**Ball screw linear axis for transfer machines**

**Who needs it**
- Builders of small transfer machines, who order one to five axes at a time.
- They want a bare horizontal axis to bolt on. Servo, sensors, cables and guards are theirs.

**What it must do**
- Working stroke 550 mm, 570 mm between end stops.
- Speed 2 m/s, with 5 kg carried close to the front face.
- Push 155 N continuously; bear 540 N for short moments.
- Bear the stalled servo at either stop. The host's sensors prevent faster impacts.
- Offer a moving front face at least 480 mm long, with places for a sensor flag at the end away from the motor. Tools differ, so the face must come off without disturbing the axis.
- Bear a 150 N rearward push by hand at the face's far end.

**What it must fit**
- Servo: 60 mm flange, 50 mm pilot, four M4 on a 70 mm circle, shaft 14 x 30 mm; 1.27 N m rated at 3,000 rpm, 3.8 N m peak.
- Bed: flat, with seven M6 threads in two end groups, 1,081 mm apart overall, and one M5 between, as on the host's interface drawing.
- Space: 110 mm high, 125 mm deep, 1,300 mm long including everything that moves. Servo and tool excluded.
- Mass: 13 kg at most, so one fitter can lift it.

**Where it works**
- Indoor hall, 10 to 35 °C, dry, with dust and light oil mist.
- After a screw change, it must run true again without dial-gauge alignment.

**Business**
- 50 a year; works cost below €1,000.
- We have laser cutting, welding, turning, milling up to 1 m, grinding and a press brake. Suppliers offer castings, extrusions, mouldings, coatings and standard machine parts.

**Design reasoning**

## What speed and push ask of the screw

The servo gives 3,000 rpm, so 2 m/s needs 2,000 / 50 = 40 mm per turn. At 90% efficiency, rated torque pushes with 1.27 x 2π x 0.9 / 0.040 = 180 N. I allow 25 N for seals, bearings and guide, which leaves 155 N. Peak torque gives 537 N at the nut, so 540 N is the load case for the structure.

A 20 mm shaft with a 40 mm lead has a root of 20.75 − 3.21 = 17.5 mm. With one end fixed, one supported and 690 mm between bearings, it whirls near 6,900 rpm. I stay below 80% of that, or 5,500 rpm.

## Keeping the screw short

Tool and screw pull on different lines: the front face is 69 mm in front of the screw. At 540 N that makes 37 N m of yaw. Guide blocks 350 mm apart turn it into 106 N of side load each, so the deck is long: 450 mm. The question is where it goes at the ends of travel.

| Choice | Option | Result |
|---|---|---|
| Deck and stands | Deck stays between the stands | Stand faces 570 + 450 = 1,020 mm apart; whirl falls to about 3,000 rpm. Fails |
| | **Deck passes under the stands; only a rear tab runs between them** | Faces 666 mm apart with a 96 mm tab |
| Lead | 20 mm | About 330 N rated, but 2 m/s needs 6,000 rpm. Fails |
| | **40 mm** | 3,000 rpm, 155 N |
| Guide | Second rail behind the stands | Its blocks reach 98 mm behind the first rail; 140 mm deep overall. Fails |
| | **One size 15 rail, two blocks** | 112 mm deep, and one guide to pay for |

The screw lies 34 mm behind the rail and 69 mm above the bed. Both stands are cut back at the lower front. The deck's top is 35 mm above the bed and the drive stand's head starts at 39 mm. Standard M4 heads, 4 mm high, would touch it. Low heads of 2.8 mm leave 1.2 mm, under the servo too.

## Alignment built into the base

The base is steel, like the rail. An aluminium base would grow 0.28 mm more than the 1,006 mm rail over 25 K (11 x 10⁻⁶ x 1,006 x 25) and bow the pair. At 7 mm it weighs 1.1 x 0.08 x 0.007 x 7,850 = 4.8 kg. A 12 mm base would add 3.5 kg and break the 13 kg limit.

One jig reams six pin holes: two beside the rail and two under each stand. This puts the screw parallel to the rail without setting. Each stand has a round hole for one pin and a short slot, pointing at it, for the other.

## Two ends for one shaft

A bought FK15 unit with a preloaded angular contact pair takes thrust at the drive end. An FF15 at the other end lets its bearing slide. A shaft 30 K warmer than the base grows about 0.24 mm, which would otherwise load the bearings.

The disc coupling has a single flexible pack, which tolerates little offset. Separate stands for bearing and servo would add their errors, so one U carries both, with its two bores finished in line. The coupling is rated 6 N m, above the servo's peak of 3.8 N m.

The bearing leg is 12 mm thick, with a 23 mm heel up to 28 mm above the base. Just above the heel, 540 N x 34 mm over a 44 x 12 mm section gives 17 MPa.

## From nut to tool

The carriage is one bent 4 mm sheet: deck, front lip and rear tab. Thrust acts 36 mm above the sheet's middle and twists the tab's root with 19.4 N m at most, since the bracket's front screws stand on the deck. Over 96 x 4 mm that is 3 x 19,400 / (96 x 16) = 38 MPa of shear, low for S355. Stiffness justifies the thickness: 3 mm would twist 2.4 times as far.

The nut never leaves its shaft, since its balls would fall out. Its bracket therefore has a 22 mm slot at the top, is raised round the 20 mm shaft from below and slides onto the nut. Two shims under its foot take up the sheet's thickness tolerance.

The front strip is separate. Two plain holes and two keyholes hold it: take out two screws, slacken two, and it slides off. It has no tool pattern; each customer drills this cheap piece to suit.

## Made fifty times a year

Orders of one to five leave nothing to repay a die or a casting pattern, and cast stands would still need their bores, faces and threads machined.

| Piece | Material | Process | What the process asks |
|---|---|---|---|
| Base plate | S235, nickel-plated | Laser, jig drilling and reaming, grinding | Flat outline, through holes; it is longer than our mill takes |
| Idle stand | 6061-T6, anodised | Milling | An open angle |
| Drive stand | 6061-T6, anodised | Milling, line boring | Bores finished after the U is opened |
| Nut bracket | 6061-T6, anodised | Milling | Bore finished before its slot |
| Carriage | S355, zinc-plated | Laser, one bend, jig drilling | 5 mm inside radius |
| Front strip | S355, zinc-plated | Laser | Flat |
| Shims | Stainless 304 | Laser | Flat stock |

Bought: rolled C7 screw with nut, rail with blocks, both support units, coupling, pins, rivet bushes, screws, circlip, grease nipple and label. The axis has no cables or hoses.

## Assembly and service

1. Press the pins into the base; fit rail, blocks and drive stand.
2. Lower the FK15 into the U. Four notches in the servo's pilot bore let a driver reach its screws.
3. Build the carriage with its bracket, raise it round the shaft from below, slide it onto the nut and screw the flange to it.
4. Lay the deck on the blocks and slide the journal into the FK15. Fit the idle stand over its bearing, then the idle housing.
5. Tighten the lock nut, then the eight deck screws. The nut has by then centred the deck within 0.25 mm of hole play.
6. Fit coupling, nipple, strip and label.

The host bolts the base down before fitting the servo, which covers at least one bed screw. It clamps the coupling before tightening the servo, so that the servo settles on the shaft's line.

## Check against the brief

| Target | Verdict |
|---|---|
| Stroke 550 mm, 570 between stops | Met: 666 − 96 = 570 mm, with 10 mm spare at each end |
| 2 m/s with 5 kg | To be tested: 3,000 rpm is 43% of whirl speed, but the nut's speed limit is not yet confirmed |
| 155 N continuous | To be tested: 180 N less an assumed drag of 25 N |
| 540 N peak | To be tested: an estimated 80 MPa in the carriage is under a quarter of yield; stiffness and bought ratings are open |
| Stalled servo at stops | To be tested: 540 N makes 9 MPa in the idle stand's leg |
| Front face 480 mm, removable, flag places | Met: 535 mm, two keyholes, two flag slots |
| 150 N by hand | To be tested: with the hand centred 18 mm from the end, about 150 MPa in the strip where the lip ends, perhaps 210 MPa locally |
| Servo and bed | Servo met: 60 mm flange, 50 mm pilot, four M4 on 70 mm, and its shaft enters the 14 mm hub by 14 mm. Bed: seven M6 holes span 543 + 538 = 1,081 mm, with one M5 between; compare each place with the host's drawing before release. The M5 bed screw lies under the ball screw, so it needs an angled key |
| 110 x 125 x 1,300 mm | Met: 99 x 112 x 1,175 mm; the strip passes the base's end by 75 mm at the idle stop |
| 13 kg | Met: the pieces add up to about 11.4 kg; the specification's 10 kg is a first estimate |
| Hall, dust, oil mist | To be tested: made pieces are plated, anodised or stainless, and nut and blocks have wipers |
| No dial-gauge alignment | Pins locate both stands; result to be tested |
| 50 a year | Met: no process needs part-specific dies |
| €1,000 | Not costed; rolled screw, single rail, bent carriage and laser-cut base serve it, but bought prices and shop hours must be added up before release |

Weak spots still open:
- The flat tab lets the nut tilt. At peak thrust the nut may carry about 11 N m, so peak is for short moments only. The nut's supplier must confirm that load; otherwise the tab needs stiffening.
- There are no bumpers. With about 9.6 kg of effective moving mass (carriage 2.5, payload 5, turning shaft 2.1), peak thrust needs 4 / (2 x 56) = 0.036 m to stop from 2 m/s, and the servo's rotor adds to that. The 10 mm overrun is too short, so the host must brake earlier. The buyer must confirm that its sensors trigger soon enough.
- The nut is not preloaded, so some backlash remains. How much the tools allow is a question for the buyer; if too little, a preloaded nut is needed.

design.py (build123d, millimetres) builds the pieces and their assembly, and ends with product, the parts list, where each made piece names the folder of its shop programs. Its other words: bodies: what moves as one, the first standing still; joins: how the copies of a body hold; joints: a tree, each at 0 in the pose drawn; flexible: thin and springy; stops: copies that meet at the end of a range; couples: gears, screws, belts and cables; order: each copy with the way it comes from, and how far; show: about six seconds of the product at work; stands: false if it is held, hung or bolted down; mounted: what a wall, door or bench holds; part_of: the larger machine; carries: the load of its use; yearly: how many are made in a year; spec: the ratings, loads, sizes and flows of such a product; tools: tool points with their payload; unit: two parts of one bought reducer or screw. Part 1 of 2:

FILE: design.py
"""Open ball screw linear axis: 20 x 40 screw, size 15 guide, 570 mm from stop to stop, supplied without a motor."""
import math

from build123d import *


# x runs along the screw from the middle of the base, y to the rear from the middle of the rail.

# Fasteners and fits
PITCH = {2: 0.4, 2.5: 0.45, 3: 0.5, 4: 0.7, 5: 0.8, 6: 1}
CLEARANCE = {2: 2.2, 2.5: 2.7, 3: 3.4, 4: 4.5, 5: 5.5, 6: 6.6}
CAP_HEAD = {2: (3.8, 1.5), 2.5: (4.5, 2), 3: (5.5, 2.5), 4: (7, 3), 5: (8.5, 4), 6: (10, 5)}  # head, key
CAPTIVE_WASHERS = {5: (10, 0.8, 9.2, 1.2), 6: (11.5, 0.8, 10.8, 1.5)}  # plain washer d, t; spring washer d, t
BUTTON_HEAD_D, BUTTON_HEAD_H = 5.7, 1.65  # ISO 7380, M3
LOW_HEAD_H, LOW_HEAD_KEY = 2.8, 2.5  # DIN 7984, M4: these heads pass under the drive stand and the servo
RIVET_BUSH = {5: (6.5, 8.5, 3.8), 6: (7.7, 10, 5.1)}  # shank d, body d, body length
BUSH_FLARE, BUSH_MOUTH = 0.5, 1.5
DOWEL_D, DOWEL_TIGHT, DOWEL_SLIP = 4, 3.97, 4.02
SHORT_DOWEL, LONG_DOWEL = 8, 12
LEAD_IN, PIN_LEAD_IN = 0.5, 0.3
SPIGOT_PLAY, JOURNAL_PRESS, SEAL_PRESS = 0.03, 0.01, 0.2

# The pins of the rail and of both stands are reamed in one jig, which puts the screw parallel to the rail without setting.
# Each foot stands on two pins: a hole takes the first, and a short slot that points at it takes the second.
DOWEL_SLOT_L, DOWEL_MOUTH_D, DOWEL_DRILL_D = 5, 5.6, 3.85
BLIND_DOWEL_DEPTH, BLIND_DOWEL_DRILL = 7.5, 8.5
IDLE_DOWEL_H = 3.5  # above the base: the idle stand's sole clears its pins while its bore passes over the bearing
SHIM_T, SHIM_W = 0.5, 16  # changed for thinner or thicker ones, to bring the nut to the height of the bearings
SHIM_TAB_L, SHIM_EYE_D = 10, 4

# Base plate
BASE_L, BASE_W, BASE_R, BASE_FRONT = 1100, 80, 10, -10
BASE_T, DOWEL_Z = 7, 1  # the pins stop short of the underside
HOST_HOLES = [(-543, 16), (-543, 46), (-522, 51), (445, 51), (512, 51), (538, 57), (538, 33)]  # for M6
SUNK_HOLE, SUNK_D = (194, 29), 11.2  # for ISO 10642, M5
LABEL_AT, LABEL_L, LABEL_W, LABEL_T = (475, 33), 24, 12, 0.2

# Size 15 profile rail
RAIL_X, RAIL_L, RAIL_W, RAIL_H = -18, 1006, 15, 12.5
RAIL_PITCH, RAIL_SCREWS = 60, 17
RAIL_BORE_D, RAIL_BORE_DEPTH = 7.5, 5.3
RAIL_MARK_X, RAIL_MARK_D = -465, 4
RAIL_MARK_DEPTH = 2
RAIL_HOLES = [(RAIL_X + RAIL_PITCH * (k - RAIL_SCREWS // 2), 0) for k in range(RAIL_SCREWS)]
RAIL_PINS = [(x, (RAIL_W + DOWEL_D) / 2) for x in (-399, 466)]

# Guide blocks
BLOCK_W, BLOCK_H, BLOCK_L, BLOCK_GAP, BLOCK_SKIRT = 34, 24, 40, 0.5, 4.5
BLOCK_PATTERN, BLOCK_THREAD = 26, 7
BLOCK_CAP_T, BLOCK_SEAL_T, BLOCK_WIPER_T = 7, 1.5, 1
BALL_D, TRACK_D, DUCT_D = 3.175, 3.2, 3.5  # the tracks are pointed arches, preloaded by ball size
ROW_Y, ROW_Z, TURN_R, LOOP_BALLS = 7.75, 8.5, 3, 29
WIRE_D, WIRE_Y, WIRE_HOOK, WIRE_SLOT = 0.6, 5.7, 5, 1.2
BLOCK_CAP_SCREWS = [(-12, 15), (12, 15)]
BLOCK_CAP_THREAD, BLOCK_NIPPLE_Z, BLOCK_NIPPLE_THREAD = 4.5, 18.5, 5
RIB_Y, RIB_Z, BLOCK_WIPER_W, LIP_GAP = 11, BLOCK_SKIRT + BLOCK_WIPER_T, 8, 0.08
WIPER_RIB = [(RIB_Y + y, RIB_Z + z) for y, z in ((-0.6, 0), (0.6, 0), (1.1, 1), (-1.1, 1))]  # the dovetail that keeps a bottom wiper

# Carriage and front strip
DECK_T, STRIP_T, BEND_R = 4, 3, 5
DECK_X, DECK_L, DECK_R = -43, 450, 10
DECK_Z = BASE_T + BLOCK_H
DECK_TOP = DECK_Z + DECK_T
DECK_FRONT, DECK_REAR, LIP_H = -32, 17.5, 25
TAB_LEFT, TAB_RIGHT, TAB_REAR = -75, 21, 69  # x from the middle of the deck
TAB_ROOT_R = 1.5
BLOCK_XS = (-161, 189)
BLOCK_HOLES = [(x + i * BLOCK_PATTERN / 2, j * BLOCK_PATTERN / 2) for x in BLOCK_XS for i in (-1, 1) for j in (-1, 1)]
STRIP_LEFT, STRIP_H, STRIP_R = -310, 45, 5
STRIP_SCREW_DROP = 10  # below the top edge
STRIP_PLAIN_XS, STRIP_KEYHOLE_XS = (-210, 210), (-110, 110)
STRIP_SCREW_XS = sorted(STRIP_PLAIN_XS + STRIP_KEYHOLE_XS)
STRIP_HOLE_D, KEYHOLE_D, KEYHOLE_L = 5.8, 11, 17
FLAG_SLOTS, FLAG_SLOT_L, FLAG_SLOT_W = [(-260, -34), (-240, -34)], 14, 6
FLAG_HOLE, FLAG_HOLE_D = (-292, -36), 8

# Ball screw shaft
AXIS_Y, STAND_DROP = 34, 62  # behind the rail, and above the base
AXIS_Z = BASE_T + STAND_DROP
SCREW_D, LEAD, GROOVES, BALL_CIRCLE, GROOVE_D = 20, 40, 8, 20.75, 3.21  # the grooves are pointed arches
THREAD_X, THREAD_L = -400, 670
JOURNAL_D, IDLE_JOURNAL_L, FIXED_JOURNAL_L = 15, 13, 32
LOCK_PITCH, LOCK_THREAD_L, UNDERCUT_D, UNDERCUT_L = 1, 10, 13.4, 2  # M15 x 1
LOCK_THREAD_Z = THREAD_L + FIXED_JOURNAL_L + UNDERCUT_L
SEAT_D, SEAT_L = 12, 18
RING_GROOVE_D, RING_GROOVE_W, RING_T = 14.3, 1.1, 1  # DIN 471
SOCKET_KEY, SOCKET_DEPTH = 6, 7  # an ISO 2936 key in the idle end holds the shaft while the lock nut is turned

# Ball nut
NUT_X = -50  # the face on which its flange seats
NUT_D, NUT_L, NUT_BORE = 37, 30, 21.2
NUT_FLANGE_D, NUT_FLANGE_T, NUT_FLATS = 57, 10, 38
NUT_CIRCLE, NUT_HOLE_ANGLES = 47, (30, 150, 210, 330)
NUT_HOLES = [(NUT_CIRCLE / 2 * math.cos(math.radians(a)), NUT_CIRCLE / 2 * math.sin(math.radians(a))) for a in NUT_HOLE_ANGLES]
NUT_CAP_D, NUT_CAP_T, NUT_CAP_SCREW_R, NUT_CAP_SINK, NUT_CAP_THREAD = 36, 8, 15.3, 2.2, 6
NUT_CAP_BLEND = 3
WIPER_D, WIPER_T, WIPER_SEAT = 26, 3, 1.5
CIRCUITS, CIRCUIT_BALLS = 4, 34
RETURN_R = BALL_CIRCLE / 2 * math.sqrt(2)
NIPPLE_PITCH, NIPPLE_THREAD, NIPPLE_SEAT, NIPPLE_ANGLE = 0.75, 5, 28, 67.5
NIPPLE_HEX, NIPPLE_HEX_H, NIPPLE_BODY_D, NIPPLE_KNEE, NIPPLE_L, NIPPLE_HEAD_D = 8, 4, 7.5, 9, 13, 6.5

# Nut bracket
BRACKET_W, BRACKET_L, BRACKET_T, BRACKET_TOP = 70, 55, 10, 20  # top: above the screw's axis
BRACKET_SLOT, BRACKET_SLOT_CHAMFER = 22, 3
BRACKET_DROP = AXIS_Z - DECK_TOP - SHIM_T
BRACKET_FOOT_T = 12.5
BRACKET_SCREWS = [(x, y) for x in (-46, -24) for y in (-28, 28)]
BRACKET_DOWELS = [(-50, -8), (-26, 14)]

# Stands; their holes are measured from the screw's axis, at the face toward the carriage
IDLE_X, DRIVE_X = -390, 276
STAND_T, CORNER = 12, 5
IDLE_W, IDLE_L, IDLE_FOOT_T = 52, 48, 11.5
DRIVE_W, DRIVE_L, DRIVE_FOOT_T = 60, 90, 16.5
LEG_FRONT = -14  # cut back, so that the deck passes underneath
LEG_R = 3.5
HEEL_L, HEEL_H = 23, 28  # under the fixed unit the leg is thicker, against the thrust
IDLE_SCREWS = [(-40, y) for y in (-7, 19)]
DRIVE_SCREWS = [(x, y) for x in (30, 67) for y in (-8, 24)]
FOOT_MIDDLE = (LEG_FRONT + DRIVE_W / 2) / 2
IDLE_DOWELS = [(-28, y) for y in (-8, 20)]
DRIVE_DOWELS = [(x, FOOT_MIDDLE) for x in (STAND_T / 2, DRIVE_L - STAND_T / 2)]
MOTOR_PILOT, MOTOR_CIRCLE = 50, 70  # 60 mm servo flange: pilot 50 H7
DRIVER_WAY_D = 8  # four notches in the pilot bore let a straight driver through to the fixed unit's screws

# Bought support units FK15 and FF15
SPIGOT_D, FLANGE_D, FLANGE_W, FLANGE_CIRCLE, HEAD_ROOM_D = 40, 63, 52, 50, 9.5
FLANGE_CHAMFER = 1
FIXED_SPIGOT_L, FIXED_FLANGE_T = 17, 10
IDLE_SPIGOT_L, IDLE_FLANGE_T, IDLE_SINK = 8, 9, 5.5
BEARING_D, BEARING_W, INNER_LAND, OUTER_LAND = 32, 9, 20.4, 26.6
BEARING_BALL, BEARING_BALLS, RACE_D, RACE_R = 4.76, 11, 4.8, (JOURNAL_D + BEARING_D) / 4
CAGE_T, CAGE_W, SHIELD_T = 1.2, 6.4, 0.4
FIXED_SEAT_D, FIXED_SEAT_L, IDLE_SEAT_D = 32.01, 20, 32.02  # H7; G7 where the bearing floats
RELIEF_D, RELIEF_L, SEAL_D, SEAL_W, THROAT_D = 28, 1.5, 26, 4, 21
COVER_T, COVER_PILOT_L = 7, 2.8  # the plate stays 0.8 off the housing, so the pilot clamps even the narrowest pair
COVER_CIRCLE, COVER_SINK_D, COVER_SINK, COVER_SCREW_L = 42, 6.5, 1.8, 8
COVER_THREAD, COVER_DRILL = 7, 8.5
COVER_SCREWS = [(COVER_CIRCLE / 2 * i, COVER_CIRCLE / 2 * j) for i, j in ((1, 0), (0, 1), (-1, 0), (0, -1))]
COLLAR_D, COLLAR_BORE, COLLAR_L = 20, 15.03, 8
COLLAR_RAMP_L = 1  # leads the lip of the seal on
LOCK_W, LOCK_D, LOCK_T = 22, 28, 8
PAD_D, PAD_T, SET_SCREW_L, SET_SCREW_ANGLE = 3, 2, 4, 135

# Disc coupling; the servo's 14 x 30 shaft enters its hub by 14
COUPLING_X, COUPLING_D, HUB_L, HUB_GAP, MOTOR_SHAFT_D = 334, 34, 15, 2, 14
HUB_SLIT, CLAMP_Z, CLAMP_R, CLAMP_SEAT = 1.5, 8, 12, 3
DISC_T, DISC_D, DISC_BORE, DISC_CIRCLE, DISC_THREAD = 0.6, 32, 15, 25, 5.5

# Places along the screw
FIXED_X = DRIVE_X + STAND_T
PAIR_X = FIXED_X + FIXED_FLANGE_T - FIXED_SEAT_L + BEARING_W  # where the two angular contact bearings meet
COVER_X = PAIR_X + BEARING_W
LOCK_X = COVER_X + COLLAR_L
NUT_FACE_X = NUT_X + NUT_FLANGE_T
TRAVEL = (IDLE_X - DECK_X - TAB_LEFT, DRIVE_X - DECK_X - TAB_RIGHT)  # until the tab meets a stand
OVERRUN = 10  # the working stroke of 550 ends this far short of each stop

# The same holes, as they lie in the base and in the carriage
STAND_SCREWS = [(face + x, AXIS_Y + y) for face, holes in ((IDLE_X, IDLE_SCREWS), (DRIVE_X, DRIVE_SCREWS)) for x, y in holes]
IDLE_PINS = [(IDLE_X + x, AXIS_Y + y) for x, y in IDLE_DOWELS]
DRIVE_PINS = [(DRIVE_X + x, AXIS_Y + y) for x, y in DRIVE_DOWELS]
TAB_SCREWS = [(NUT_X - DECK_X + x, AXIS_Y + y) for x, y in BRACKET_SCREWS]
TAB_DOWELS = [(NUT_X - DECK_X + x, AXIS_Y + y) for x, y in BRACKET_DOWELS]

UP = (Align.CENTER, Align.CENTER, Align.MIN)
DOWN = (Align.CENTER, Align.CENTER, Align.MAX)
STANDING = (Align.CENTER, Align.MIN)


def rims(builder, d, axis, at):
    """The round edges of diameter d that lie at this place along the axis."""
    circles = builder.edges().filter_by(GeomType.CIRCLE).filter_by(lambda e: abs(2 * e.radius - d) < 0.005)
    return circles.filter_by_position(axis, at - 0.01, at + 0.01)


def square_pattern(circle):
    """Four places at 45 degrees on a bolt circle."""
    half = circle / 2 * math.sqrt(0.5)
    return [(half, half), (-half, half), (-half, -half), (half, -half)]


# ---------------------------------------------------------------- frame

def make_base_plate():
    with BuildPart() as plate:
        with BuildSketch(), Locations((0, BASE_FRONT)):
            RectangleRounded(BASE_L, BASE_W, BASE_R, align=STANDING)
        extrude(amount=BASE_T)
        with Locations(Plane.XY.offset(BASE_T)):
            with Locations(*HOST_HOLES):
                CounterSinkHole(CLEARANCE[6] / 2, CLEARANCE[6] / 2 + LEAD_IN, counter_sink_angle=90)
            with Locations(SUNK_HOLE):
                CounterSinkHole(CLEARANCE[5] / 2, SUNK_D / 2, counter_sink_angle=90)
            with Locations(*RAIL_HOLES):
                Hole(4 / 2)
            with Locations(*STAND_SCREWS):
                Hole(6 / 2)
            with Locations(*RAIL_PINS, *IDLE_PINS, *DRIVE_PINS):
                Hole(DOWEL_TIGHT / 2)
        chamfer(rims(plate, DOWEL_TIGHT, Axis.Z, BASE_T), PIN_LEAD_IN)
    return plate.part


def upright_outline(width, bore):
    """A square head round the screw's axis, on a leg that is cut back at the front."""
    half = width / 2
    with BuildSketch(Plane.YZ) as outline:
        Polygon((LEG_FRONT, -STAND_DROP), (half, -STAND_DROP), (half, half), (-half, half), (-half, -half), (LEG_FRONT, -half), align=None)
        chamfer(outline.vertices().group_by(Axis.Y)[-1], CORNER)
        fillet(outline.vertices().sort_by_distance((LEG_FRONT, -half))[0], LEG_R)
        Circle(bore / 2, mode=Mode.SUBTRACT)
    return outline.sketch


def leg_section(width, height):
    with BuildSketch(Plane.YZ) as section, Locations((LEG_FRONT, -STAND_DROP)):
        Rectangle(width / 2 - LEG_FRONT, height, align=Align.MIN)
    return section.sketch


def dowel_slot(dowels):
    """The slot for a foot's second pin."""
    (x0, y0), (x1, y1) = dowels
    with BuildSketch() as slot, Locations((x1, y1)):
        SlotOverall(DOWEL_SLOT_L, DOWEL_SLIP, rotation=math.degrees(math.atan2(y1 - y0, x1 - x0)))
    return slot.sketch


def on_sole(points, drop):
    """Places on a foot's underside, facing down."""
    return [Plane((x, y, -drop), z_dir=(0, 0, -1)) for x, y in points]


def make_idle_stand():
    """An angle that carries the floating bearing; its foot points away from the carriage."""
    upright, foot = upright_outline(IDLE_W, SPIGOT_D), leg_section(IDLE_W, IDLE_FOOT_T)
    slot = Pos(0, 0, -STAND_DROP) * dowel_slot(IDLE_DOWELS)
    with BuildPart() as stand:
        extrude(upright, amount=STAND_T, dir=(-1, 0, 0))
        extrude(foot, amount=-IDLE_L)
        with Locations(Plane.YZ), Locations(*square_pattern(FLANGE_CIRCLE)):
            Hole(5 / 2)
        with Locations(*on_sole(IDLE_SCREWS, STAND_DROP)):
            Hole(CLEARANCE[6] / 2, IDLE_FOOT_T)
        extrude(slot, amount=IDLE_FOOT_T, mode=Mode.SUBTRACT)
        with Locations(on_sole(IDLE_DOWELS, STAND_DROP)[0]):
            Hole(DOWEL_SLIP / 2, IDLE_FOOT_T)
        with Locations(*on_sole(IDLE_DOWELS, STAND_DROP)):
            CounterSinkHole(DOWEL_DRILL_D / 2, DOWEL_MOUTH_D / 2, IDLE_FOOT_T, counter_sink_angle=90)
        chamfer(rims(stand, SPIGOT_D, Axis.X, 0) + rims(stand, SPIGOT_D, Axis.X, -STAND_T), LEAD_IN)
    return stand.part


def make_drive_stand():
    """One U carries the fixed unit and the servo. Its two bores are bored in line, within 0.01, as the single disc coupling needs."""
    bearing_side, motor_side = upright_outline(DRIVE_W, SPIGOT_D), Pos(DRIVE_L, 0, 0) * upright_outline(DRIVE_W, MOTOR_PILOT)
    foot, heel = leg_section(DRIVE_W, DRIVE_FOOT_T), leg_section(DRIVE_W, HEEL_H)
    slot = Pos(0, 0, -STAND_DROP) * dowel_slot(DRIVE_DOWELS)
    with BuildPart() as stand:
        extrude(foot, amount=DRIVE_L)
        extrude(heel, amount=HEEL_L)
        extrude(bearing_side, amount=STAND_T, dir=(1, 0, 0))
        extrude(motor_side, amount=STAND_T, dir=(-1, 0, 0))
        chamfer(rims(stand, SPIGOT_D, Axis.X, 0) + rims(stand, SPIGOT_D, Axis.X, STAND_T) + rims(stand, MOTOR_PILOT, Axis.X, DRIVE_L), LEAD_IN)
        with Locations(Plane.YZ.offset(STAND_T)), Locations(*square_pattern(FLANGE_CIRCLE)):
            Hole(5 / 2, STAND_T)
        with Locations(Plane.YZ.offset(DRIVE_L)):
            with Locations(*square_pattern(MOTOR_CIRCLE)):
                Hole(4 / 2, STAND_T)
            with Locations(*square_pattern(FLANGE_CIRCLE)):
                Hole(DRIVER_WAY_D / 2, STAND_T)
        with Locations(*on_sole(DRIVE_SCREWS, STAND_DROP)):
            Hole(CLEARANCE[6] / 2, DRIVE_FOOT_T)
        extrude(slot, amount=BLIND_DOWEL_DEPTH, mode=Mode.SUBTRACT)
        with Locations(on_sole(DRIVE_DOWELS, STAND_DROP)[0]):
            Hole(DOWEL_SLIP / 2, BLIND_DOWEL_DEPTH)
        with Locations(*on_sole(DRIVE_DOWELS, STAND_DROP)):
            CounterSinkHole(DOWEL_DRILL_D / 2, DOWEL_MOUTH_D / 2, BLIND_DOWEL_DRILL, counter_sink_angle=90)
    return stand.part


def make_label():
    with BuildPart() as label:
        with BuildSketch():
            RectangleRounded(LABEL_L, LABEL_W, 1)
        extrude(amount=LABEL_T)
    return label.part


# ---------------------------------------------------------------- carriage

def make_carriage():
    inside, lip_bush_r, tab_bush_r = DECK_FRONT + DECK_T, RIVET_BUSH[5][0] / 2, RIVET_BUSH[6][0] / 2
    with BuildPart() as carriage:
        with BuildSketch(Plane.YZ) as section:
            Polygon((DECK_FRONT, 0), (DECK_REAR, 0), (DECK_REAR, DECK_T), (inside, DECK_T), (inside, LIP_H), (DECK_FRONT, LIP_H), align=None)
            fillet(section.vertices().sort_by_distance((inside, DECK_T))[0], BEND_R)
            fillet(section.vertices().sort_by_distance((DECK_FRONT, 0))[0], BEND_R + DECK_T)
        extrude(amount=DECK_L / 2, both=True)
        with BuildSketch(), Locations((TAB_LEFT, DECK_REAR)):
            Rectangle(TAB_RIGHT - TAB_LEFT, TAB_REAR - DECK_REAR, align=Align.MIN)
        extrude(amount=DECK_T)
        rear = carriage.edges().filter_by(Axis.Z).filter_by_position(Axis.Y, DECK_REAR, TAB_REAR)
        fillet(rear.filter_by(lambda e: e.center().Y > AXIS_Y or abs(e.center().X) > DECK_L / 2 - 1), DECK_R)
        fillet([carriage.edges().filter_by(Axis.Z).sort_by_distance((x, DECK_REAR, 0))[0] for x in (TAB_LEFT, TAB_RIGHT)], TAB_ROOT_R)
        fillet(carriage.edges().filter_by(Axis.Y).group_by(Axis.Z)[-1], STRIP_R)
        with Locations(*BLOCK_HOLES):
            Hole(CLEARANCE[4] / 2)
        with Locations(Plane.XY.offset(DECK_T)), Locations(*TAB_SCREWS):
            CounterSinkHole(tab_bush_r, tab_bush_r + BUSH_FLARE, DECK_T, counter_sink_angle=90)
        with Locations(Plane.XZ.offset(-DECK_FRONT)), Locations(*[(x, LIP_H - STRIP_SCREW_DROP) for x in STRIP_SCREW_XS]):
            CounterSinkHole(lip_bush_r, lip_bush_r + BUSH_FLARE, DECK_T, counter_sink_angle=90)
        with Locations(*TAB_DOWELS):
            Hole(DOWEL_TIGHT / 2)
        chamfer(rims(carriage, DOWEL_TIGHT, Axis.Z, DECK_T), PIN_LEAD_IN)
    return carriage.part


def make_front_strip():
    """Drawn flat, with its top edge on the x axis. The keyholes hang it on the two middle screws."""
    with BuildPart() as strip:
        with BuildSketch():
            with Locations((STRIP_LEFT, -STRIP_H)):
                RectangleRounded(DECK_L / 2 - STRIP_LEFT, STRIP_H, STRIP_R, align=Align.MIN)
            with Locations(*[(x, -STRIP_SCREW_DROP) for x in STRIP_PLAIN_XS]):
                Circle(STRIP_HOLE_D / 2, mode=Mode.SUBTRACT)
            with Locations(*[(x - KEYHOLE_L, -STRIP_SCREW_DROP) for x in STRIP_KEYHOLE_XS]):
                Circle(KEYHOLE_D / 2, mode=Mode.SUBTRACT)
                with Locations((KEYHOLE_L / 2, 0)):
                    SlotCenterToCenter(KEYHOLE_L, STRIP_HOLE_D, mode=Mode.SUBTRACT)
            with Locations(*FLAG_SLOTS):
                SlotOverall(FLAG_SLOT_L, FLAG_SLOT_W, mode=Mode.SUBTRACT)
            with Locations(FLAG_HOLE):
                Circle(FLAG_HOLE_D / 2, mode=Mode.SUBTRACT)
        extrude(amount=STRIP_T)
    return strip.part


def make_nut_bracket():
    """An angle whose bore is open at the top: it passes over the shaft and slides onto the nut, which never leaves the screw."""
    slot = Pos(0, 0, -BRACKET_DROP) * dowel_slot(BRACKET_DOWELS)
    with BuildPart() as bracket:
        with BuildSketch(Plane.YZ) as fork:
            with Locations((0, -BRACKET_DROP)):
                Rectangle(BRACKET_W, BRACKET_DROP + BRACKET_TOP, align=STANDING)
            chamfer(fork.vertices().group_by(Axis.Y)[-1], CORNER)
            Circle(NUT_D / 2, mode=Mode.SUBTRACT)
        extrude(amount=-BRACKET_T)
        chamfer(rims(bracket, NUT_D, Axis.X, 0), LEAD_IN)
        with BuildSketch(Plane.YZ):
            Rectangle(BRACKET_SLOT, BRACKET_TOP, align=STANDING)
        extrude(amount=-BRACKET_T, mode=Mode.SUBTRACT)
        chamfer(bracket.edges().filter_by(Axis.X).group_by(Axis.Z)[-1].sort_by(Axis.Y)[1:3], BRACKET_SLOT_CHAMFER)
        with BuildSketch(Plane.YZ), Locations((0, -BRACKET_DROP)):
            Rectangle(BRACKET_W, BRACKET_FOOT_T, align=STANDING)
        extrude(amount=-BRACKET_L)
        with Locations(Plane.YZ), Locations(*NUT_HOLES):
            Hole(5 / 2)
        with Locations(*on_sole(BRACKET_SCREWS, BRACKET_DROP)):
            Hole(CLEARANCE[6] / 2, BRACKET_FOOT_T)
        extrude(slot, amount=BRACKET_FOOT_T, mode=Mode.SUBTRACT)
        with Locations(on_sole(BRACKET_DOWELS, BRACKET_DROP)[0]):
            Hole(DOWEL_SLIP / 2, BRACKET_FOOT_T)
        with Locations(*on_sole(BRACKET_DOWELS, BRACKET_DROP)):
            CounterSinkHole(DOWEL_DRILL_D / 2, DOWEL_MOUTH_D / 2, BRACKET_FOOT_T, counter_sink_angle=90)
    return bracket.part


def make_shim():
    """One lies under each side of the nut bracket. A tab with an eye stands out, by which it is drawn past the slackened screws."""
    with BuildPart() as shim:
        with BuildSketch():
            with Locations((SHIM_TAB_L, BRACKET_W / 2)):
                RectangleRounded(BRACKET_L + SHIM_TAB_L, SHIM_W, 2, align=Align.MAX)
            with Locations((SHIM_TAB_L / 2, (BRACKET_W - SHIM_TAB_L) / 2)):
                Circle(SHIM_EYE_D / 2, mode=Mode.SUBTRACT)
            with Locations(*[(x, y - SHIM_W / 2) for x, y in BRACKET_SCREWS if y > 0]):
                SlotCenterToCenter(SHIM_W, CLEARANCE[6], rotation=90, mode=Mode.SUBTRACT)
        extrude(amount=SHIM_T / 2, both=True)
    return shim.part


# ---------------------------------------------------------------- support units

def flange_outline():
    with BuildSketch() as outline:
        Circle(FLANGE_D / 2)
        Rectangle(FLANGE_W, FLANGE_W, mode=Mode.INTERSECT)
    return outline.sketch


def make_fixed_housing():
    """The flange seats on z = 0; the bearings go in from above."""
    outline, shoulder = flange_outline(), FIXED_FLANGE_T - FIXED_SEAT_L
    with BuildPart() as housing:
        extrude(outline, amount=FIXED_FLANGE_T)
        Cylinder((SPIGOT_D - SPIGOT_PLAY) / 2, FIXED_SPIGOT_L, align=DOWN)
        with Locations((0, 0, FIXED_FLANGE_T)):
            Hole(FIXED_SEAT_D / 2, FIXED_SEAT_L)
            Hole(RELIEF_D / 2, FIXED_SEAT_L + RELIEF_L)
            Hole(SEAL_D / 2, FIXED_SEAT_L + RELIEF_L + SEAL_W)
            Hole(THROAT_D / 2)
        chamfer(rims(housing, FIXED_SEAT_D, Axis.Z, FIXED_FLANGE_T) + rims(housing, SEAL_D, Axis.Z, shoulder - RELIEF_L), LEAD_IN)
        chamfer(rims(housing, SPIGOT_D - SPIGOT_PLAY, Axis.Z, -FIXED_SPIGOT_L), LEAD_IN)
        with Locations(*square_pattern(FLANGE_CIRCLE)):
            Hole(CLEARANCE[5] / 2)
        with Locations((0, 0, FIXED_FLANGE_T)), Locations(*COVER_SCREWS):
            Hole(3 / 2, COVER_THREAD)
            Hole((3 - PITCH[3]) / 2, COVER_DRILL)
    return housing.part


def make_bearing_cover():
    """Its pilot bears on the outer rings at z = 0."""
    outline = flange_outline()
    with BuildPart() as cover:
        with BuildSketch(Plane.XY.offset(COVER_PILOT_L)):
            add(outline)
        extrude(amount=COVER_T - COVER_PILOT_L)
        chamfer(cover.edges().group_by(Axis.Z)[-1], FLANGE_CHAMFER)
        Cylinder((BEARING_D - SPIGOT_PLAY) / 2, COVER_PILOT_L, align=UP)
        Hole(RELIEF_D / 2, RELIEF_L)
        Hole(SEAL_D / 2, RELIEF_L + SEAL_W)
        Hole(THROAT_D / 2)
        chamfer(rims(cover, BEARING_D - SPIGOT_PLAY, Axis.Z, 0) + rims(cover, SEAL_D, Axis.Z, RELIEF_L), LEAD_IN)
        with Locations(*square_pattern(FLANGE_CIRCLE)):
            Hole(HEAD_ROOM_D / 2)
        with Locations((0, 0, COVER_T)), Locations(*COVER_SCREWS):
            CounterBoreHole(CLEARANCE[3] / 2, COVER_SINK_D / 2, COVER_SINK)
    return cover.part


def make_idle_housing():
    """The bore is plain, so that the bearing floats as the shaft warms."""
    outline = flange_outline()
    with BuildPart() as housing:
        extrude(outline, amount=IDLE_FLANGE_T)
        chamfer(housing.edges().group_by(Axis.Z)[-1], FLANGE_CHAMFER)
        Cylinder((SPIGOT_D - SPIGOT_PLAY) / 2, IDLE_SPIGOT_L, align=DOWN)
        Hole(IDLE_SEAT_D / 2)
        chamfer(housing.edges().group_by(Axis.Z)[0] + rims(housing, IDLE_SEAT_D, Axis.Z, IDLE_FLANGE_T), LEAD_IN)
        with Locations((0, 0, IDLE_FLANGE_T)), Locations(*square_pattern(FLANGE_CIRCLE)):
            CounterBoreHole(CLEARANCE[5] / 2, HEAD_ROOM_D / 2, IDLE_SINK)
    return housing.part


def make_collar():
    bore, track = COLLAR_BORE / 2, COLLAR_D / 2
    with BuildPart() as collar:
        with BuildSketch(Plane.XZ) as section:
            Polygon((bore, 0), (track - LEAD_IN, 0), (track, COLLAR_RAMP_L), (track, COLLAR_L - COLLAR_RAMP_L), (track - LEAD_IN, COLLAR_L),
                    (bore, COLLAR_L), align=None)
            chamfer(section.vertices().group_by(Axis.X)[0], PIN_LEAD_IN)
        revolve(axis=Axis.Z)
    return collar.part


def make_lock_nut():
    """The set screw stands in the corner between +x and +y."""
    with BuildPart() as nut:
        with BuildSketch():
            Circle(LOCK_D / 2)
            Rectangle(LOCK_W, LOCK_W, mode=Mode.INTERSECT)
        extrude(amount=LOCK_T)
        Hole(JOURNAL_D / 2)
        with BuildSketch(Plane((0, 0, LOCK_T / 2), z_dir=(1, 1, 0))):
            Circle(4 / 2)
        extrude(amount=LOCK_D, mode=Mode.SUBTRACT)
    return nut.part


def make_lock_pad():
    with BuildPart() as pad:
        Cylinder(PAD_D / 2, PAD_T, align=UP)
    return pad.part


def make_inner_ring():
    with BuildPart() as ring:
        Cylinder(INNER_LAND / 2, BEARING_W, align=UP)
        Hole(JOURNAL_D / 2)
        with Locations((0, 0, BEARING_W / 2)):
            Torus(RACE_R, RACE_D / 2, mode=Mode.SUBTRACT)
    return ring.part


def make_outer_ring(angular):
    """An angular contact ring has its back on z = 0 and its other shoulder relieved; a deep groove ring has two shields."""
    with BuildPart() as ring:
        Cylinder(BEARING_D / 2, BEARING_W, align=UP)
        chamfer(ring.edges().filter_by(GeomType.CIRCLE), PIN_LEAD_IN)
        Hole(OUTER_LAND / 2)
        with Locations((0, 0, BEARING_W / 2)):
            Torus(RACE_R, RACE_D / 2, mode=Mode.SUBTRACT)
            if angular:
                Cylinder(RELIEF_D / 2, BEARING_W, align=UP, mode=Mode.SUBTRACT)
        if not angular:
            with BuildSketch(Plane.XY.offset(SHIELD_T), Plane.XY.offset(BEARING_W - 2 * SHIELD_T)):
                Circle(RELIEF_D / 2)
                Circle(THROAT_D / 2, mode=Mode.SUBTRACT)
            extrude(amount=SHIELD_T)
    return ring.part


def make_caged_balls():
    with BuildPart() as cage:
        with Locations((0, 0, BEARING_W / 2)):
            Cylinder(RACE_R + CAGE_T / 2, CAGE_W)
            Hole(RACE_R - CAGE_T / 2)
            with PolarLocations(RACE_R, BEARING_BALLS, start_angle=180 / BEARING_BALLS):
                Sphere(BEARING_BALL / 2, rotation=(0, 90, 0))
    return cage.part


def make_lip_seal():
    lip, rim = COLLAR_D / 2, (SEAL_D + SEAL_PRESS) / 2  # the lip as stretched onto its collar; the rim has a steel core
    with BuildPart() as seal:
        with BuildSketch(Plane.XZ):
            Polygon((rim, 0), (rim, SEAL_W), (lip + 0.6, SEAL_W), (lip, 1.2), (lip, 0.6), (lip + 0.8, 0.6), (lip + 1.3, SEAL_W - 1),
                    (rim - 1, SEAL_W - 1), (rim - 1, 0), align=None)
        revolve(axis=Axis.Z)
    return seal.part


def make_retaining_ring():
    """DIN 471, for a 15 mm shaft."""
    lugs = [(-9, -2.4), (-9, 2.4)]
    with BuildPart() as ring:
        with BuildSketch():
            with Locations((0.5, 0)):
                Circle(RING_GROOVE_D / 2 + 1.7)
            with Locations(*lugs):
                Circle(1.8)
                Circle(0.85, mode=Mode.SUBTRACT)
            Circle(RING_GROOVE_D / 2, mode=Mode.SUBTRACT)
            Rectangle(JOURNAL_D, 1, align=(Align.MAX, Align.CENTER), mode=Mode.SUBTRACT)
        extrude(amount=RING_T)
    return ring.part


# ---------------------------------------------------------------- ball screw

def twisted(section, start, length):
    """The section carried along the screw's right-hand helix, from z = start."""
    face = Pos(0, 0, start) * Rot(0, 0, 360 * start / LEAD) * section
    return Solid.extrude_linear_with_rotation(face, (0, 0, start), (0, 0, length), 360 * length / LEAD)


def groove_section(gap=0):
    """A ball groove, cut square to the shaft: each point of its round section is led along the helix to z = 0."""
    slope, r, points = math.atan(LEAD / (math.pi * BALL_CIRCLE)), GROOVE_D / 2 - gap, []
    for k in range(16):
        across, out = r * math.sin(k * math.pi / 8), r * math.cos(k * math.pi / 8)
        point = Vector(BALL_CIRCLE / 2 + out, across * math.sin(slope))
        points.append(point.rotate(Axis.Z, 360 * across * math.cos(slope) / LEAD))
    with BuildSketch() as groove:
        with BuildLine():
            Spline(*points, periodic=True)
        make_face()
    return groove.face()


def thread_section(gap=0):
    groove = groove_section(gap)
    with BuildSketch() as section:
        Circle(SCREW_D / 2 + gap)
        with PolarLocations(0, GROOVES):
            add(groove, mode=Mode.SUBTRACT)
    return section.face()


def rolled_thread(lengths=20):
    """The whole thread, as equal lengths laid end to end."""
    step = THREAD_L / lengths
    faces = twisted(thread_section(), 0, step).faces()
    first, last = faces.filter_by(GeomType.PLANE).sort_by(Axis.Z)
    places = [Pos(0, 0, k * step) * Rot(0, 0, 360 * k * step / LEAD) for k in range(lengths)]
    flanks = [place * face for place in places for face in faces.filter_by(GeomType.PLANE, reverse=True)]
    return Solid(Shell([first, *flanks, places[-1] * last]))


def make_screw_shaft():
    """z = 0 is the shoulder at the idle end. The idle journal is m5; the fixed one is h5, so that it slides into its unit."""
    thread, neck, step = rolled_thread(), THREAD_L + FIXED_JOURNAL_L, LOCK_THREAD_Z + LOCK_THREAD_L
    idle, fixed, undercut, seat, groove = (d / 2 for d in (JOURNAL_D + JOURNAL_PRESS, JOURNAL_D, UNDERCUT_D, SEAT_D, RING_GROOVE_D))
    with BuildPart() as shaft:
        add(thread)
        with BuildSketch(Plane.XZ) as ends:
            Polygon((0, 0), (0, -IDLE_JOURNAL_L), (idle, -IDLE_JOURNAL_L), (idle, -BEARING_W - RING_GROOVE_W),
                    (groove, -BEARING_W - RING_GROOVE_W), (groove, -BEARING_W), (idle, -BEARING_W), (idle, 0), align=None)
            Polygon((0, THREAD_L), (fixed, THREAD_L), (fixed, neck), (undercut, neck), (undercut, LOCK_THREAD_Z), (fixed, LOCK_THREAD_Z),
                    (fixed, step), (seat, step), (seat, step + SEAT_L), (0, step + SEAT_L), align=None)
            corners = [(idle, -IDLE_JOURNAL_L), (fixed, neck), (fixed, step), (seat, step + SEAT_L)]
            chamfer([ends.vertices().sort_by_distance(corner)[0] for corner in corners], LEAD_IN)
        revolve(axis=Axis.Z)
        with BuildSketch(Plane.XY.offset(-IDLE_JOURNAL_L)):
            RegularPolygon(SOCKET_KEY / 2, 6, major_radius=False)
        extrude(amount=SOCKET_DEPTH, mode=Mode.SUBTRACT)
    return shaft.part


def make_ball_nut():
    """z = 0 is the flange's outer face; the grease hole points to -y."""
    track = twisted(groove_section(), -NUT_L - 1, NUT_L + 2)
    with BuildPart() as nut:
        with BuildSketch():
            Circle(NUT_FLANGE_D / 2)
            Rectangle(NUT_FLATS, NUT_FLANGE_D, mode=Mode.INTERSECT)
        extrude(amount=-NUT_FLANGE_T)
        Cylinder((NUT_D - SPIGOT_PLAY) / 2, NUT_L, align=DOWN)
        chamfer(rims(nut, NUT_D - SPIGOT_PLAY, Axis.Z, -NUT_L), PIN_LEAD_IN)
        Hole(NUT_BORE / 2)
        with Locations(*[(z, y) for y, z in NUT_HOLES]):
            Hole(CLEARANCE[5] / 2)
        with PolarLocations(RETURN_R, CIRCUITS, start_angle=45):
            Hole(DUCT_D / 2)
        with Locations((0, 0, 0), (0, 0, -NUT_L)), PolarLocations(NUT_CAP_SCREW_R, 2):
            Hole(2 / 2, NUT_CAP_THREAD)
        with PolarLocations(0, CIRCUITS):
            add(track, mode=Mode.SUBTRACT)
        with Locations(Plane.XZ.offset(NIPPLE_SEAT)), Locations((0, -NUT_FLANGE_T / 2)):
            Cylinder(HEAD_ROOM_D / 2, 2, align=UP, mode=Mode.SUBTRACT)
            Hole(6 / 2, NIPPLE_THREAD + 2)
            Hole(1, NIPPLE_SEAT)
    return nut.part


def turning_path():
    """A ball's way through an end cap: off the helix along its tangent, and round into the return bore."""
    r, slope = BALL_CIRCLE / 2, math.atan(LEAD / (math.pi * BALL_CIRCLE))
    run = (r - TURN_R * (1 + math.sin(slope))) / math.cos(slope)
    with BuildLine() as path:
        out = Line((r, 0, 0), (r, run * math.cos(slope), run * math.sin(slope)))
        turn = TangentArc(out @ 1, (r, r, run * math.sin(slope) - TURN_R * math.cos(slope)), tangent=out % 1)
        Line(turn @ 1, (r, r, 0))
    return path.wire()


def make_nut_end_cap():
    path = turning_path()
    with BuildPart() as channel:
        with BuildLine():
            Line(path @ 0 - (path % 0) * DUCT_D, path @ 0)
            add(path)
        with BuildSketch(Plane(path @ 1, z_dir=path % 1)):
            Circle(DUCT_D / 2)
        sweep()
    with BuildPart() as cap:
        Cylinder(NUT_CAP_D / 2, NUT_CAP_T, align=UP)
        fillet(rims(cap, NUT_CAP_D, Axis.Z, NUT_CAP_T), NUT_CAP_BLEND)
        with Locations((0, 0, NUT_CAP_T)):
            CounterBoreHole(NUT_BORE / 2, WIPER_D / 2, WIPER_SEAT)
            with PolarLocations(NUT_CAP_SCREW_R, 2):
                CounterBoreHole(CLEARANCE[2] / 2, 2, NUT_CAP_SINK)
        with PolarLocations(0, CIRCUITS):
            add(channel.part, mode=Mode.SUBTRACT)
    return cap.part


def make_nut_wiper():
    """Its lobes run in the grooves. z = 0 is the face of the nut's body."""
    seat = NUT_CAP_T - WIPER_SEAT
    opening = twisted(thread_section(0.15), seat - 1, WIPER_T + 2)
    with BuildPart() as wiper:
        with Locations((0, 0, seat)):
            Cylinder(WIPER_D / 2, WIPER_T, align=UP)
        add(opening, mode=Mode.SUBTRACT)
    return wiper.part


def balls_along(path, count):
    with BuildPart() as balls:
        with Locations(*[path @ (k / count) for k in range(count)]):
            Sphere(BALL_D / 2)
    return balls.part


def make_nut_ball_circuit():
    """Three quarters of a turn under load, a turn in each cap, and the way back through the body."""
    r, turn = BALL_CIRCLE / 2, turning_path()
    loaded = Pos(0, 0, -NUT_L) * Rot(0, 0, -360 * NUT_L / LEAD) * Edge.make_helix(LEAD, NUT_L, r)
    with BuildLine() as circuit:
        add([loaded, turn, turn.rotate(Axis((0, 0, -NUT_L / 2), (1, 1, 0)), 180)])
        Line((r, r, 0), (r, r, -NUT_L))
    return balls_along(Wire.combine(circuit.edges(), tol=0.01)[0], CIRCUIT_BALLS)


def nipple_head(length, d):
    """A grease nipple's neck and head, standing on z = 0."""
    with BuildPart() as head:
        with BuildSketch(Plane.XZ):
            Polygon((0, 0), (0.5 * d, 0), (0.5 * d, length - 1.1 * d), (0.35 * d, length - 0.9 * d), (0.35 * d, length - 0.7 * d),
                    (0.5 * d, length - 0.5 * d), (0.5 * d, length - 0.3 * d), (0.3 * d, length), (0, length), align=None)
        revolve(axis=Axis.Z)
    return head.part


def make_grease_nipple():
    head, knee = nipple_head(NIPPLE_L, NIPPLE_HEAD_D), Pos(0, 0, NIPPLE_KNEE) * Rot(0, NIPPLE_ANGLE, 0)
    with BuildPart() as nipple:
        with BuildSketch():
            RegularPolygon(NIPPLE_HEX / 2, 6, major_radius=False)
        extrude(amount=NIPPLE_HEX_H)
        Cylinder(NIPPLE_BODY_D / 2, NIPPLE_L, align=UP)
        fillet(nipple.edges().group_by(Axis.Z)[-1], 1)
        Cylinder(6 / 2, NIPPLE_THREAD, align=DOWN)
        with Locations(knee):
            add(head)
            Cylinder(0.75, NIPPLE_L, align=UP, mode=Mode.SUBTRACT)
        Hole(1, NIPPLE_KNEE + 1)
    return nipple.part


# ---------------------------------------------------------------- linear guide

def rail_section(gap=0):
    with BuildSketch() as section:
        Rectangle(RAIL_W + 2 * gap, RAIL_H + gap, align=STANDING)
        chamfer(section.vertices(), 0.7)
        with Locations((-ROW_Y, ROW_Z), (ROW_Y, ROW_Z)):
            Circle(TRACK_D / 2 - gap, mode=Mode.SUBTRACT)
    return section.sketch


def make_rail():
    section = rail_section()
    with BuildPart() as rail:
        with BuildSketch(Plane.YZ):
            add(section)
            with Locations((-ROW_Y, ROW_Z), (ROW_Y, ROW_Z)):
                Rectangle(2 * (ROW_Y - WIRE_Y) + WIRE_SLOT, WIRE_SLOT, mode=Mode.SUBTRACT)  # room for the retainer wires
        extrude(amount=RAIL_L / 2, both=True)
        with Locations((0, 0, RAIL_H)):
            with GridLocations(RAIL_PITCH, 0, RAIL_SCREWS, 1):
                CounterBoreHole(CLEARANCE[4] / 2, RAIL_BORE_D / 2, RAIL_BORE_DEPTH)
            with Locations((RAIL_MARK_X, 0)):
                Hole(RAIL_MARK_D / 2, RAIL_MARK_DEPTH)
    return rail.part


def saddle_section(inset, bottom):
    """What rides over the rail: the block's outline, less the rail's channel."""
    with BuildSketch() as section:
        with Locations((0, bottom)):
            Rectangle(BLOCK_W - 2 * inset, BLOCK_H - inset - bottom, align=STANDING)
        chamfer(section.vertices(), 0.8)
        Rectangle(RAIL_W + 2 * BLOCK_GAP, RAIL_H + BLOCK_GAP, align=STANDING, mode=Mode.SUBTRACT)
    return section.sketch


def make_guide_block():
    saddle = saddle_section(0, BLOCK_SKIRT + BLOCK_WIPER_T)
    with BuildPart() as block:
        with BuildSketch(Plane.YZ):
            add(saddle)
            with Locations((0, BLOCK_H)):
                Rectangle(RAIL_W, 0.6, mode=Mode.SUBTRACT)
            with Locations((0, ROW_Z)):
                with GridLocations(2 * ROW_Y, 0, 2, 1):
                    Circle(TRACK_D / 2, mode=Mode.SUBTRACT)
                with GridLocations(2 * (ROW_Y + 2 * TURN_R), 0, 2, 1):
                    Circle(DUCT_D / 2, mode=Mode.SUBTRACT)
            dovetail = Polygon(*WIPER_RIB, align=None, mode=Mode.SUBTRACT)
            mirror(dovetail, Plane.YZ, mode=Mode.SUBTRACT)
        extrude(amount=BLOCK_L / 2, both=True)
        with Locations((0, 0, BLOCK_H)), GridLocations(BLOCK_PATTERN, BLOCK_PATTERN, 2, 2):
            Hole(4 / 2, BLOCK_THREAD)
        with Locations(Plane.YZ.offset(-BLOCK_L / 2), Plane.YZ.offset(BLOCK_L / 2)), Locations(*BLOCK_CAP_SCREWS):
            Hole(2 / 2, BLOCK_CAP_THREAD)
    return block.part


def make_block_end_cap():
    """x = 0 lies on the block's end."""
    saddle = saddle_section(0.5, BLOCK_SKIRT)
    with BuildPart() as cap:
        with BuildSketch(Plane.YZ):
            add(saddle)
            with Locations(*BLOCK_CAP_SCREWS):
                Circle(CLEARANCE[2] / 2, mode=Mode.SUBTRACT)
            with Locations((0, BLOCK_NIPPLE_Z)):
                Circle(4 / 2, mode=Mode.SUBTRACT)
        extrude(amount=BLOCK_CAP_T)
        with Locations((0, 0, ROW_Z)), GridLocations(0, 2 * (ROW_Y + TURN_R), 1, 2):
            Torus(TURN_R, DUCT_D / 2, rotation=(0, 0, 180), mode=Mode.SUBTRACT)  # turning channels
        with Locations((0, 0, BLOCK_NIPPLE_Z)):
            Box(2, 1.5, BLOCK_NIPPLE_Z, align=DOWN, mode=Mode.SUBTRACT)  # grease passage
        with Locations((BLOCK_CAP_T, 0, ROW_Z)):
            Box(2 * WIRE_D, 2 * (WIRE_Y + WIRE_HOOK), WIRE_D, mode=Mode.SUBTRACT)  # seats of the retainer wires
    return cap.part


def make_block_end_seal():
    saddle, rail = saddle_section(0.5, BLOCK_SKIRT), rail_section(LIP_GAP)
    with BuildPart() as seal:
        with BuildSketch(Plane.YZ):
            add(saddle)
            with Locations((0, BLOCK_SKIRT)):
                Rectangle(BLOCK_PATTERN, RAIL_H, align=STANDING)
            add(rail, mode=Mode.SUBTRACT)
            with Locations(*BLOCK_CAP_SCREWS):
                Circle(CLEARANCE[2] / 2, mode=Mode.SUBTRACT)
            with Locations((0, BLOCK_NIPPLE_Z)):
                Circle(4 / 2, mode=Mode.SUBTRACT)
        extrude(amount=BLOCK_SEAL_T)
    return seal.part


def make_block_bottom_wiper():
    with BuildPart() as wiper:
        with BuildSketch(Plane.YZ) as section:
            with Locations((RAIL_W / 2 + LIP_GAP, BLOCK_SKIRT)):
                Rectangle(BLOCK_WIPER_W, BLOCK_WIPER_T, align=Align.MIN)
            chamfer(section.vertices().group_by(Axis.X)[0].sort_by(Axis.Y)[-1], 0.6)
            Polygon(*WIPER_RIB, align=None)
        extrude(amount=BLOCK_L / 2, both=True)
    return wiper.part


def make_block_ball_loop():
    with BuildSketch(Plane.XY.offset(ROW_Z)) as loop, Locations((0, ROW_Y + TURN_R)):
        SlotCenterToCenter(BLOCK_L, 2 * TURN_R)
    return balls_along(loop.sketch.wire(), LOOP_BALLS)


def make_ball_retainer():
    end = BLOCK_L / 2 + BLOCK_CAP_T - WIRE_D / 2
    with BuildPart() as wire:
        with BuildLine(Plane.XY.offset(ROW_Z)):
            FilletPolyline((-end, WIRE_Y + WIRE_HOOK), (-end, WIRE_Y), (end, WIRE_Y), (end, WIRE_Y + WIRE_HOOK), radius=1)
        with BuildSketch(Plane((-end, WIRE_Y + WIRE_HOOK, ROW_Z), z_dir=(0, 1, 0))):
            Circle(WIRE_D / 2)
        sweep()
    return wire.part


def make_block_fitting(nipple):
    """The grease port's nipple, or the plug that shuts the port at the block's other end."""
    head = nipple_head(7, 4)
    with BuildPart() as fitting:
        with BuildSketch():
            RegularPolygon(6 / 2, 6, major_radius=False)
        extrude(amount=1.5)
        Cylinder(4 / 2, BLOCK_NIPPLE_THREAD, align=DOWN)
        if nipple:
            add(head)
            Hole(0.6)
    return fitting.part


# ---------------------------------------------------------------- coupling

def make_coupling_hub(bore, way):
    """z = 0 is the middle of the disc pack. The slit points to -x, and the clamp screw crosses it from +y."""
    with BuildPart() as hub:
        with Locations((0, 0, way * (HUB_GAP + HUB_L) / 2)):
            Cylinder(COUPLING_D / 2, HUB_L)
        Hole(bore / 2)
        chamfer(hub.edges().filter_by(GeomType.CIRCLE), PIN_LEAD_IN)
        Box(COUPLING_D, HUB_SLIT, 3 * HUB_L, align=(Align.MAX, Align.CENTER, Align.CENTER), mode=Mode.SUBTRACT)
        with Locations(Plane((-CLAMP_R, CLAMP_SEAT, way * CLAMP_Z), z_dir=(0, 1, 0))):
            Cylinder(7.5 / 2, COUPLING_D, align=UP, mode=Mode.SUBTRACT)
            Hole(CLEARANCE[4] / 2, CLAMP_SEAT)
            Hole(4 / 2)
        with PolarLocations(DISC_CIRCLE / 2, 2, start_angle=-45 * way):
            Hole(2.5 / 2, DISC_THREAD)
        with PolarLocations(DISC_CIRCLE / 2, 2, start_angle=45 * way):
            Hole(5.5 / 2, 4)
    return hub.part


def make_disc_pack():
    """Spring discs, with a spacer at each bolt on the side of the hub that it goes into."""
    with BuildPart() as pack:
        Cylinder(DISC_D / 2, DISC_T)  # a stack of thin discs
        Hole(DISC_BORE / 2)
        for angle, side in ((-45, UP), (45, DOWN)):
            with PolarLocations(DISC_CIRCLE / 2, 2, start_angle=angle):
                Cylinder(5 / 2, HUB_GAP / 2, align=side)
                Hole(2.5 / 2)
    return pack.part


# ---------------------------------------------------------------- fasteners

def make_cap_screw(d, length, washers=False, low=False):
    """ISO 4762, or the same with a low head, or with a captive spring washer and plain washer; z = 0 bears on the work."""
    head, key = CAP_HEAD[d]
    height, key = (LOW_HEAD_H, LOW_HEAD_KEY) if low else (d, key)
    plain_d, plain_t, spring_d, spring_t = CAPTIVE_WASHERS[d] if washers else (0, 0, 0, 0)
    with BuildPart() as screw:
        with Locations((0, 0, plain_t + spring_t)):
            Cylinder(head / 2, height, align=UP)
            Cylinder(d / 2, length, align=DOWN)
        chamfer(screw.edges().group_by(Axis.Z)[-1] + screw.edges().group_by(Axis.Z)[0], d / 10)
        with BuildSketch(Plane.XY.offset(plain_t + spring_t + height)):
            RegularPolygon(key / 2, 6, major_radius=False)
        extrude(amount=-0.55 * d, mode=Mode.SUBTRACT)
        if washers:  # they turn on the shank, and the spring washer is split
            Cylinder(plain_d / 2, plain_t, align=UP)
            Cylinder(spring_d / 2, plain_t + spring_t, align=UP)
    return screw.part


def make_cover_screw():
    rim = BUTTON_HEAD_D / 2
    with BuildPart() as screw:
        with BuildSketch(Plane.XZ):
            with BuildLine():
                body = Polyline((1.2, BUTTON_HEAD_H), (0, BUTTON_HEAD_H), (0, 0), (rim, 0), (rim, 0.25))
                RadiusArc(body @ 0, body @ 1, 3.5)
            make_face()
        revolve(axis=Axis.Z)
        Cylinder(3 / 2, COVER_SCREW_L, align=DOWN)
        chamfer(screw.edges().group_by(Axis.Z)[0], 0.3)
        with BuildSketch(Plane.XY.offset(BUTTON_HEAD_H)):
            RegularPolygon(2 / 2, 6, major_radius=False)
        extrude(amount=-1.1, mode=Mode.SUBTRACT)
    return screw.part


def make_rivet_bush(d):
    """Gives the sheet a thread of a full diameter. Drawn as riveted: z = 0 is the face of the sheet that the screw enters."""
    shank_d, body_d, body_l = RIVET_BUSH[d]
    with BuildPart() as bush:
        Cylinder(shank_d / 2, DECK_T, align=DOWN)
        Cone(shank_d / 2, shank_d / 2 + BUSH_FLARE, BUSH_FLARE, align=DOWN)
        with Locations((0, 0, -DECK_T)):
            Cylinder(body_d / 2, body_l, align=DOWN)  # its shoulder is serrated and bites into the sheet
        chamfer(bush.edges().group_by(Axis.Z)[0], LEAD_IN)
        CounterBoreHole(d / 2, CLEARANCE[d] / 2, BUSH_MOUTH)
    return bush.part


def make_set_screw():
    with BuildPart() as screw:
        Cylinder(4 / 2, SET_SCREW_L, align=DOWN)
        chamfer(screw.edges().group_by(Axis.Z)[0], 0.45)
        with BuildSketch():
            RegularPolygon(2 / 2, 6, major_radius=False)
        extrude(amount=-2, mode=Mode.SUBTRACT)
    return screw.part


def make_dowel(length):
    with BuildPart() as dowel:
        Cylinder(DOWEL_D / 2, length, align=UP)
        chamfer(dowel.edges().filter_by(GeomType.CIRCLE), 0.4)
    return dowel.part


def on_axis(x, way=1, y=0, z=0):
    """A place on the screw's axis, or y and z off it, with the piece's z along +x or -x."""
    return Location((x, AXIS_Y + y, AXIS_Z + z), (0, 90 * way, 0))

if __name__ == "__main__":
    blocks = [Location((DECK_X + x, 0, BASE_T), (0, 0, turn)) for x, turn in zip(BLOCK_XS, (180, 0))]  # nipples toward the deck's ends
    block_sides = [place * Rot(0, 0, turn) for place in blocks for turn in (0, 180)]
    block_ends = [place * Location(Plane.YZ.offset(BLOCK_L / 2 + BLOCK_CAP_T + BLOCK_SEAL_T)) for place in block_sides]
    nut_ends = [on_axis(NUT_FACE_X), on_axis(NUT_FACE_X - NUT_L, -1)]
    pair = [on_axis(PAIR_X, -1), on_axis(PAIR_X)]  # back to back
    lock = on_axis(LOCK_X) * Rot(0, 0, SET_SCREW_ANGLE)
    coupling = on_axis(COUPLING_X)
    lip_holes = [Location((DECK_X + x, DECK_FRONT, DECK_Z + LIP_H - STRIP_SCREW_DROP), (90, 0, 0)) for x in STRIP_SCREW_XS]

    block, block_cap, block_seal = make_guide_block(), make_block_end_cap(), make_block_end_seal()
    block_wiper, block_balls, retainer = make_block_bottom_wiper(), make_block_ball_loop(), make_ball_retainer()
    block_nipple, block_plug = make_block_fitting(True), make_block_fitting(False)
    nut_cap, nut_wiper, nut_balls = make_nut_end_cap(), make_nut_wiper(), make_nut_ball_circuit()
    inner_ring, angular_ring, caged_balls = make_inner_ring(), make_outer_ring(True), make_caged_balls()
    collar, lip_seal, cover_screw = make_collar(), make_lip_seal(), make_cover_screw()
    shim, lip_bush, tab_bush = make_shim(), make_rivet_bush(5), make_rivet_bush(6)
    short_dowel, long_dowel = make_dowel(SHORT_DOWEL), make_dowel(LONG_DOWEL)
    m2x10, m2x12, disc_bolt = make_cap_screw(2, 10), make_cap_screw(2, 12), make_cap_screw(2.5, 5)
    carriage_screw, m4x10, m4x12 = make_cap_screw(4, 10, low=True), make_cap_screw(4, 10), make_cap_screw(4, 12)
    m5x12, m5x20 = make_cap_screw(5, 12), make_cap_screw(5, 20)
    strip_screw, m6x20, m6x25 = (make_cap_screw(d, length, washers=True) for d, length in ((5, 12), (6, 20), (6, 25)))

    assembly = Compound(children=[
        Location((0, 0, 0)) * make_base_plate(),  # Base plate-1
        Location((*LABEL_AT, BASE_T)) * make_label(),  # Label-1
        *[Location((x, y, DOWEL_Z)) * short_dowel for x, y in RAIL_PINS],  # Rail pin
        Location((RAIL_X, 0, BASE_T)) * make_rail(),  # Rail-1
        *[Location((x, y, BASE_T + RAIL_H - RAIL_BORE_DEPTH)) * m4x12 for x, y in RAIL_HOLES],  # Rail screw
        *[Location((x, y, DOWEL_Z)) * long_dowel for x, y in DRIVE_PINS],  # Stand dowel
        Location((DRIVE_X, AXIS_Y, AXIS_Z)) * make_drive_stand(),  # Drive stand-1
        *[Location((DRIVE_X + x, AXIS_Y + y, BASE_T + DRIVE_FOOT_T)) * m6x25 for x, y in DRIVE_SCREWS],  # Stand screw
        *[Location((x, y, BASE_T + IDLE_DOWEL_H - SHORT_DOWEL)) * short_dowel for x, y in IDLE_PINS],  # Idle stand dowel
        Location((IDLE_X, AXIS_Y, AXIS_Z)) * make_idle_stand(),  # Idle stand-1
        *[Location((IDLE_X + x, AXIS_Y + y, BASE_T + IDLE_FOOT_T)) * m6x20 for x, y in IDLE_SCREWS],  # Idle stand screw

        on_axis(FIXED_X) * make_fixed_housing(),  # Fixed housing-1
        *[on_axis(FIXED_X + FIXED_FLANGE_T, 1, y, z) * m5x20 for y, z in square_pattern(FLANGE_CIRCLE)],  # Fixed housing screw
        *[place * angular_ring for place in pair],  # Fixed bearing outer ring
        *[place * caged_balls for place in pair],  # Fixed bearing balls
        *[place * inner_ring for place in pair],  # Fixed bearing inner ring
        *[place * Pos(0, 0, BEARING_W + RELIEF_L) * lip_seal for place in pair],  # Lip seal
        *[place * Pos(0, 0, BEARING_W) * collar for place in pair],  # Collar
        on_axis(COVER_X) * make_bearing_cover(),  # Bearing cover-1
        *[on_axis(COVER_X + COVER_T - COVER_SINK) * Pos(x, y) * cover_screw for x, y in COVER_SCREWS],  # Cover screw
        lock * Rot(0, 0, -45) * make_lock_nut(),  # Lock nut-1
        lock * Location((JOURNAL_D / 2, 0, LOCK_T / 2), (0, 90, 0)) * make_lock_pad(),  # Lock pad-1
        lock * Location((JOURNAL_D / 2 + PAD_T + SET_SCREW_L, 0, LOCK_T / 2), (0, 90, 0)) * make_set_screw(),  # Set screw-1

        on_axis(IDLE_X - STAND_T, -1) * make_idle_housing(),  # Idle housing-1
        *[on_axis(IDLE_X - STAND_T - IDLE_FLANGE_T + IDLE_SINK, -1, y, z) * m5x12 for y, z in square_pattern(FLANGE_CIRCLE)],  # Idle housing screw
        on_axis(THREAD_X, -1) * make_outer_ring(False),  # Idle bearing outer ring-1
        on_axis(THREAD_X, -1) * caged_balls,  # Idle bearing balls-1
        on_axis(THREAD_X, -1) * inner_ring,  # Idle bearing inner ring-1
        on_axis(THREAD_X - BEARING_W, -1) * make_retaining_ring(),  # Retaining ring-1

        on_axis(THREAD_X) * make_screw_shaft(),  # Screw shaft-1
        on_axis(NUT_FACE_X) * make_ball_nut(),  # Ball nut-1
        *[on_axis(NUT_FACE_X) * place * nut_balls for place in PolarLocations(0, CIRCUITS)],  # Nut ball circuit
        *[place * nut_cap for place in nut_ends],  # Nut end cap
        *[place * nut_wiper for place in nut_ends],  # Nut wiper
        *[end * Pos(way * NUT_CAP_SCREW_R, 0, NUT_CAP_T - NUT_CAP_SINK) * m2x10 for end in nut_ends for way in (-1, 1)],  # Nut cap screw
        Location((NUT_X + NUT_FLANGE_T / 2, AXIS_Y - NIPPLE_SEAT, AXIS_Z), (90, 0, 0)) * make_grease_nipple(),  # Grease nipple-1
        *[on_axis(NUT_FACE_X, 1, y, z) * m5x20 for y, z in NUT_HOLES],  # Flange screw

        coupling * make_coupling_hub(SEAT_D, -1),  # Coupling output hub-1
        coupling * make_coupling_hub(MOTOR_SHAFT_D, 1),  # Coupling input hub-1
        coupling * make_disc_pack(),  # Coupling disc pack-1
        *[coupling * Rot(turn, 0, 0) * place * Pos(0, 0, DISC_T / 2) * disc_bolt for turn in (0, 180) for place in PolarLocations(DISC_CIRCLE / 2, 2, 45)],  # Coupling bolt
        *[coupling * Location((-CLAMP_R, CLAMP_SEAT, way * CLAMP_Z), (-90, 0, 0)) * m4x10 for way in (-1, 1)],  # Coupling clamp screw
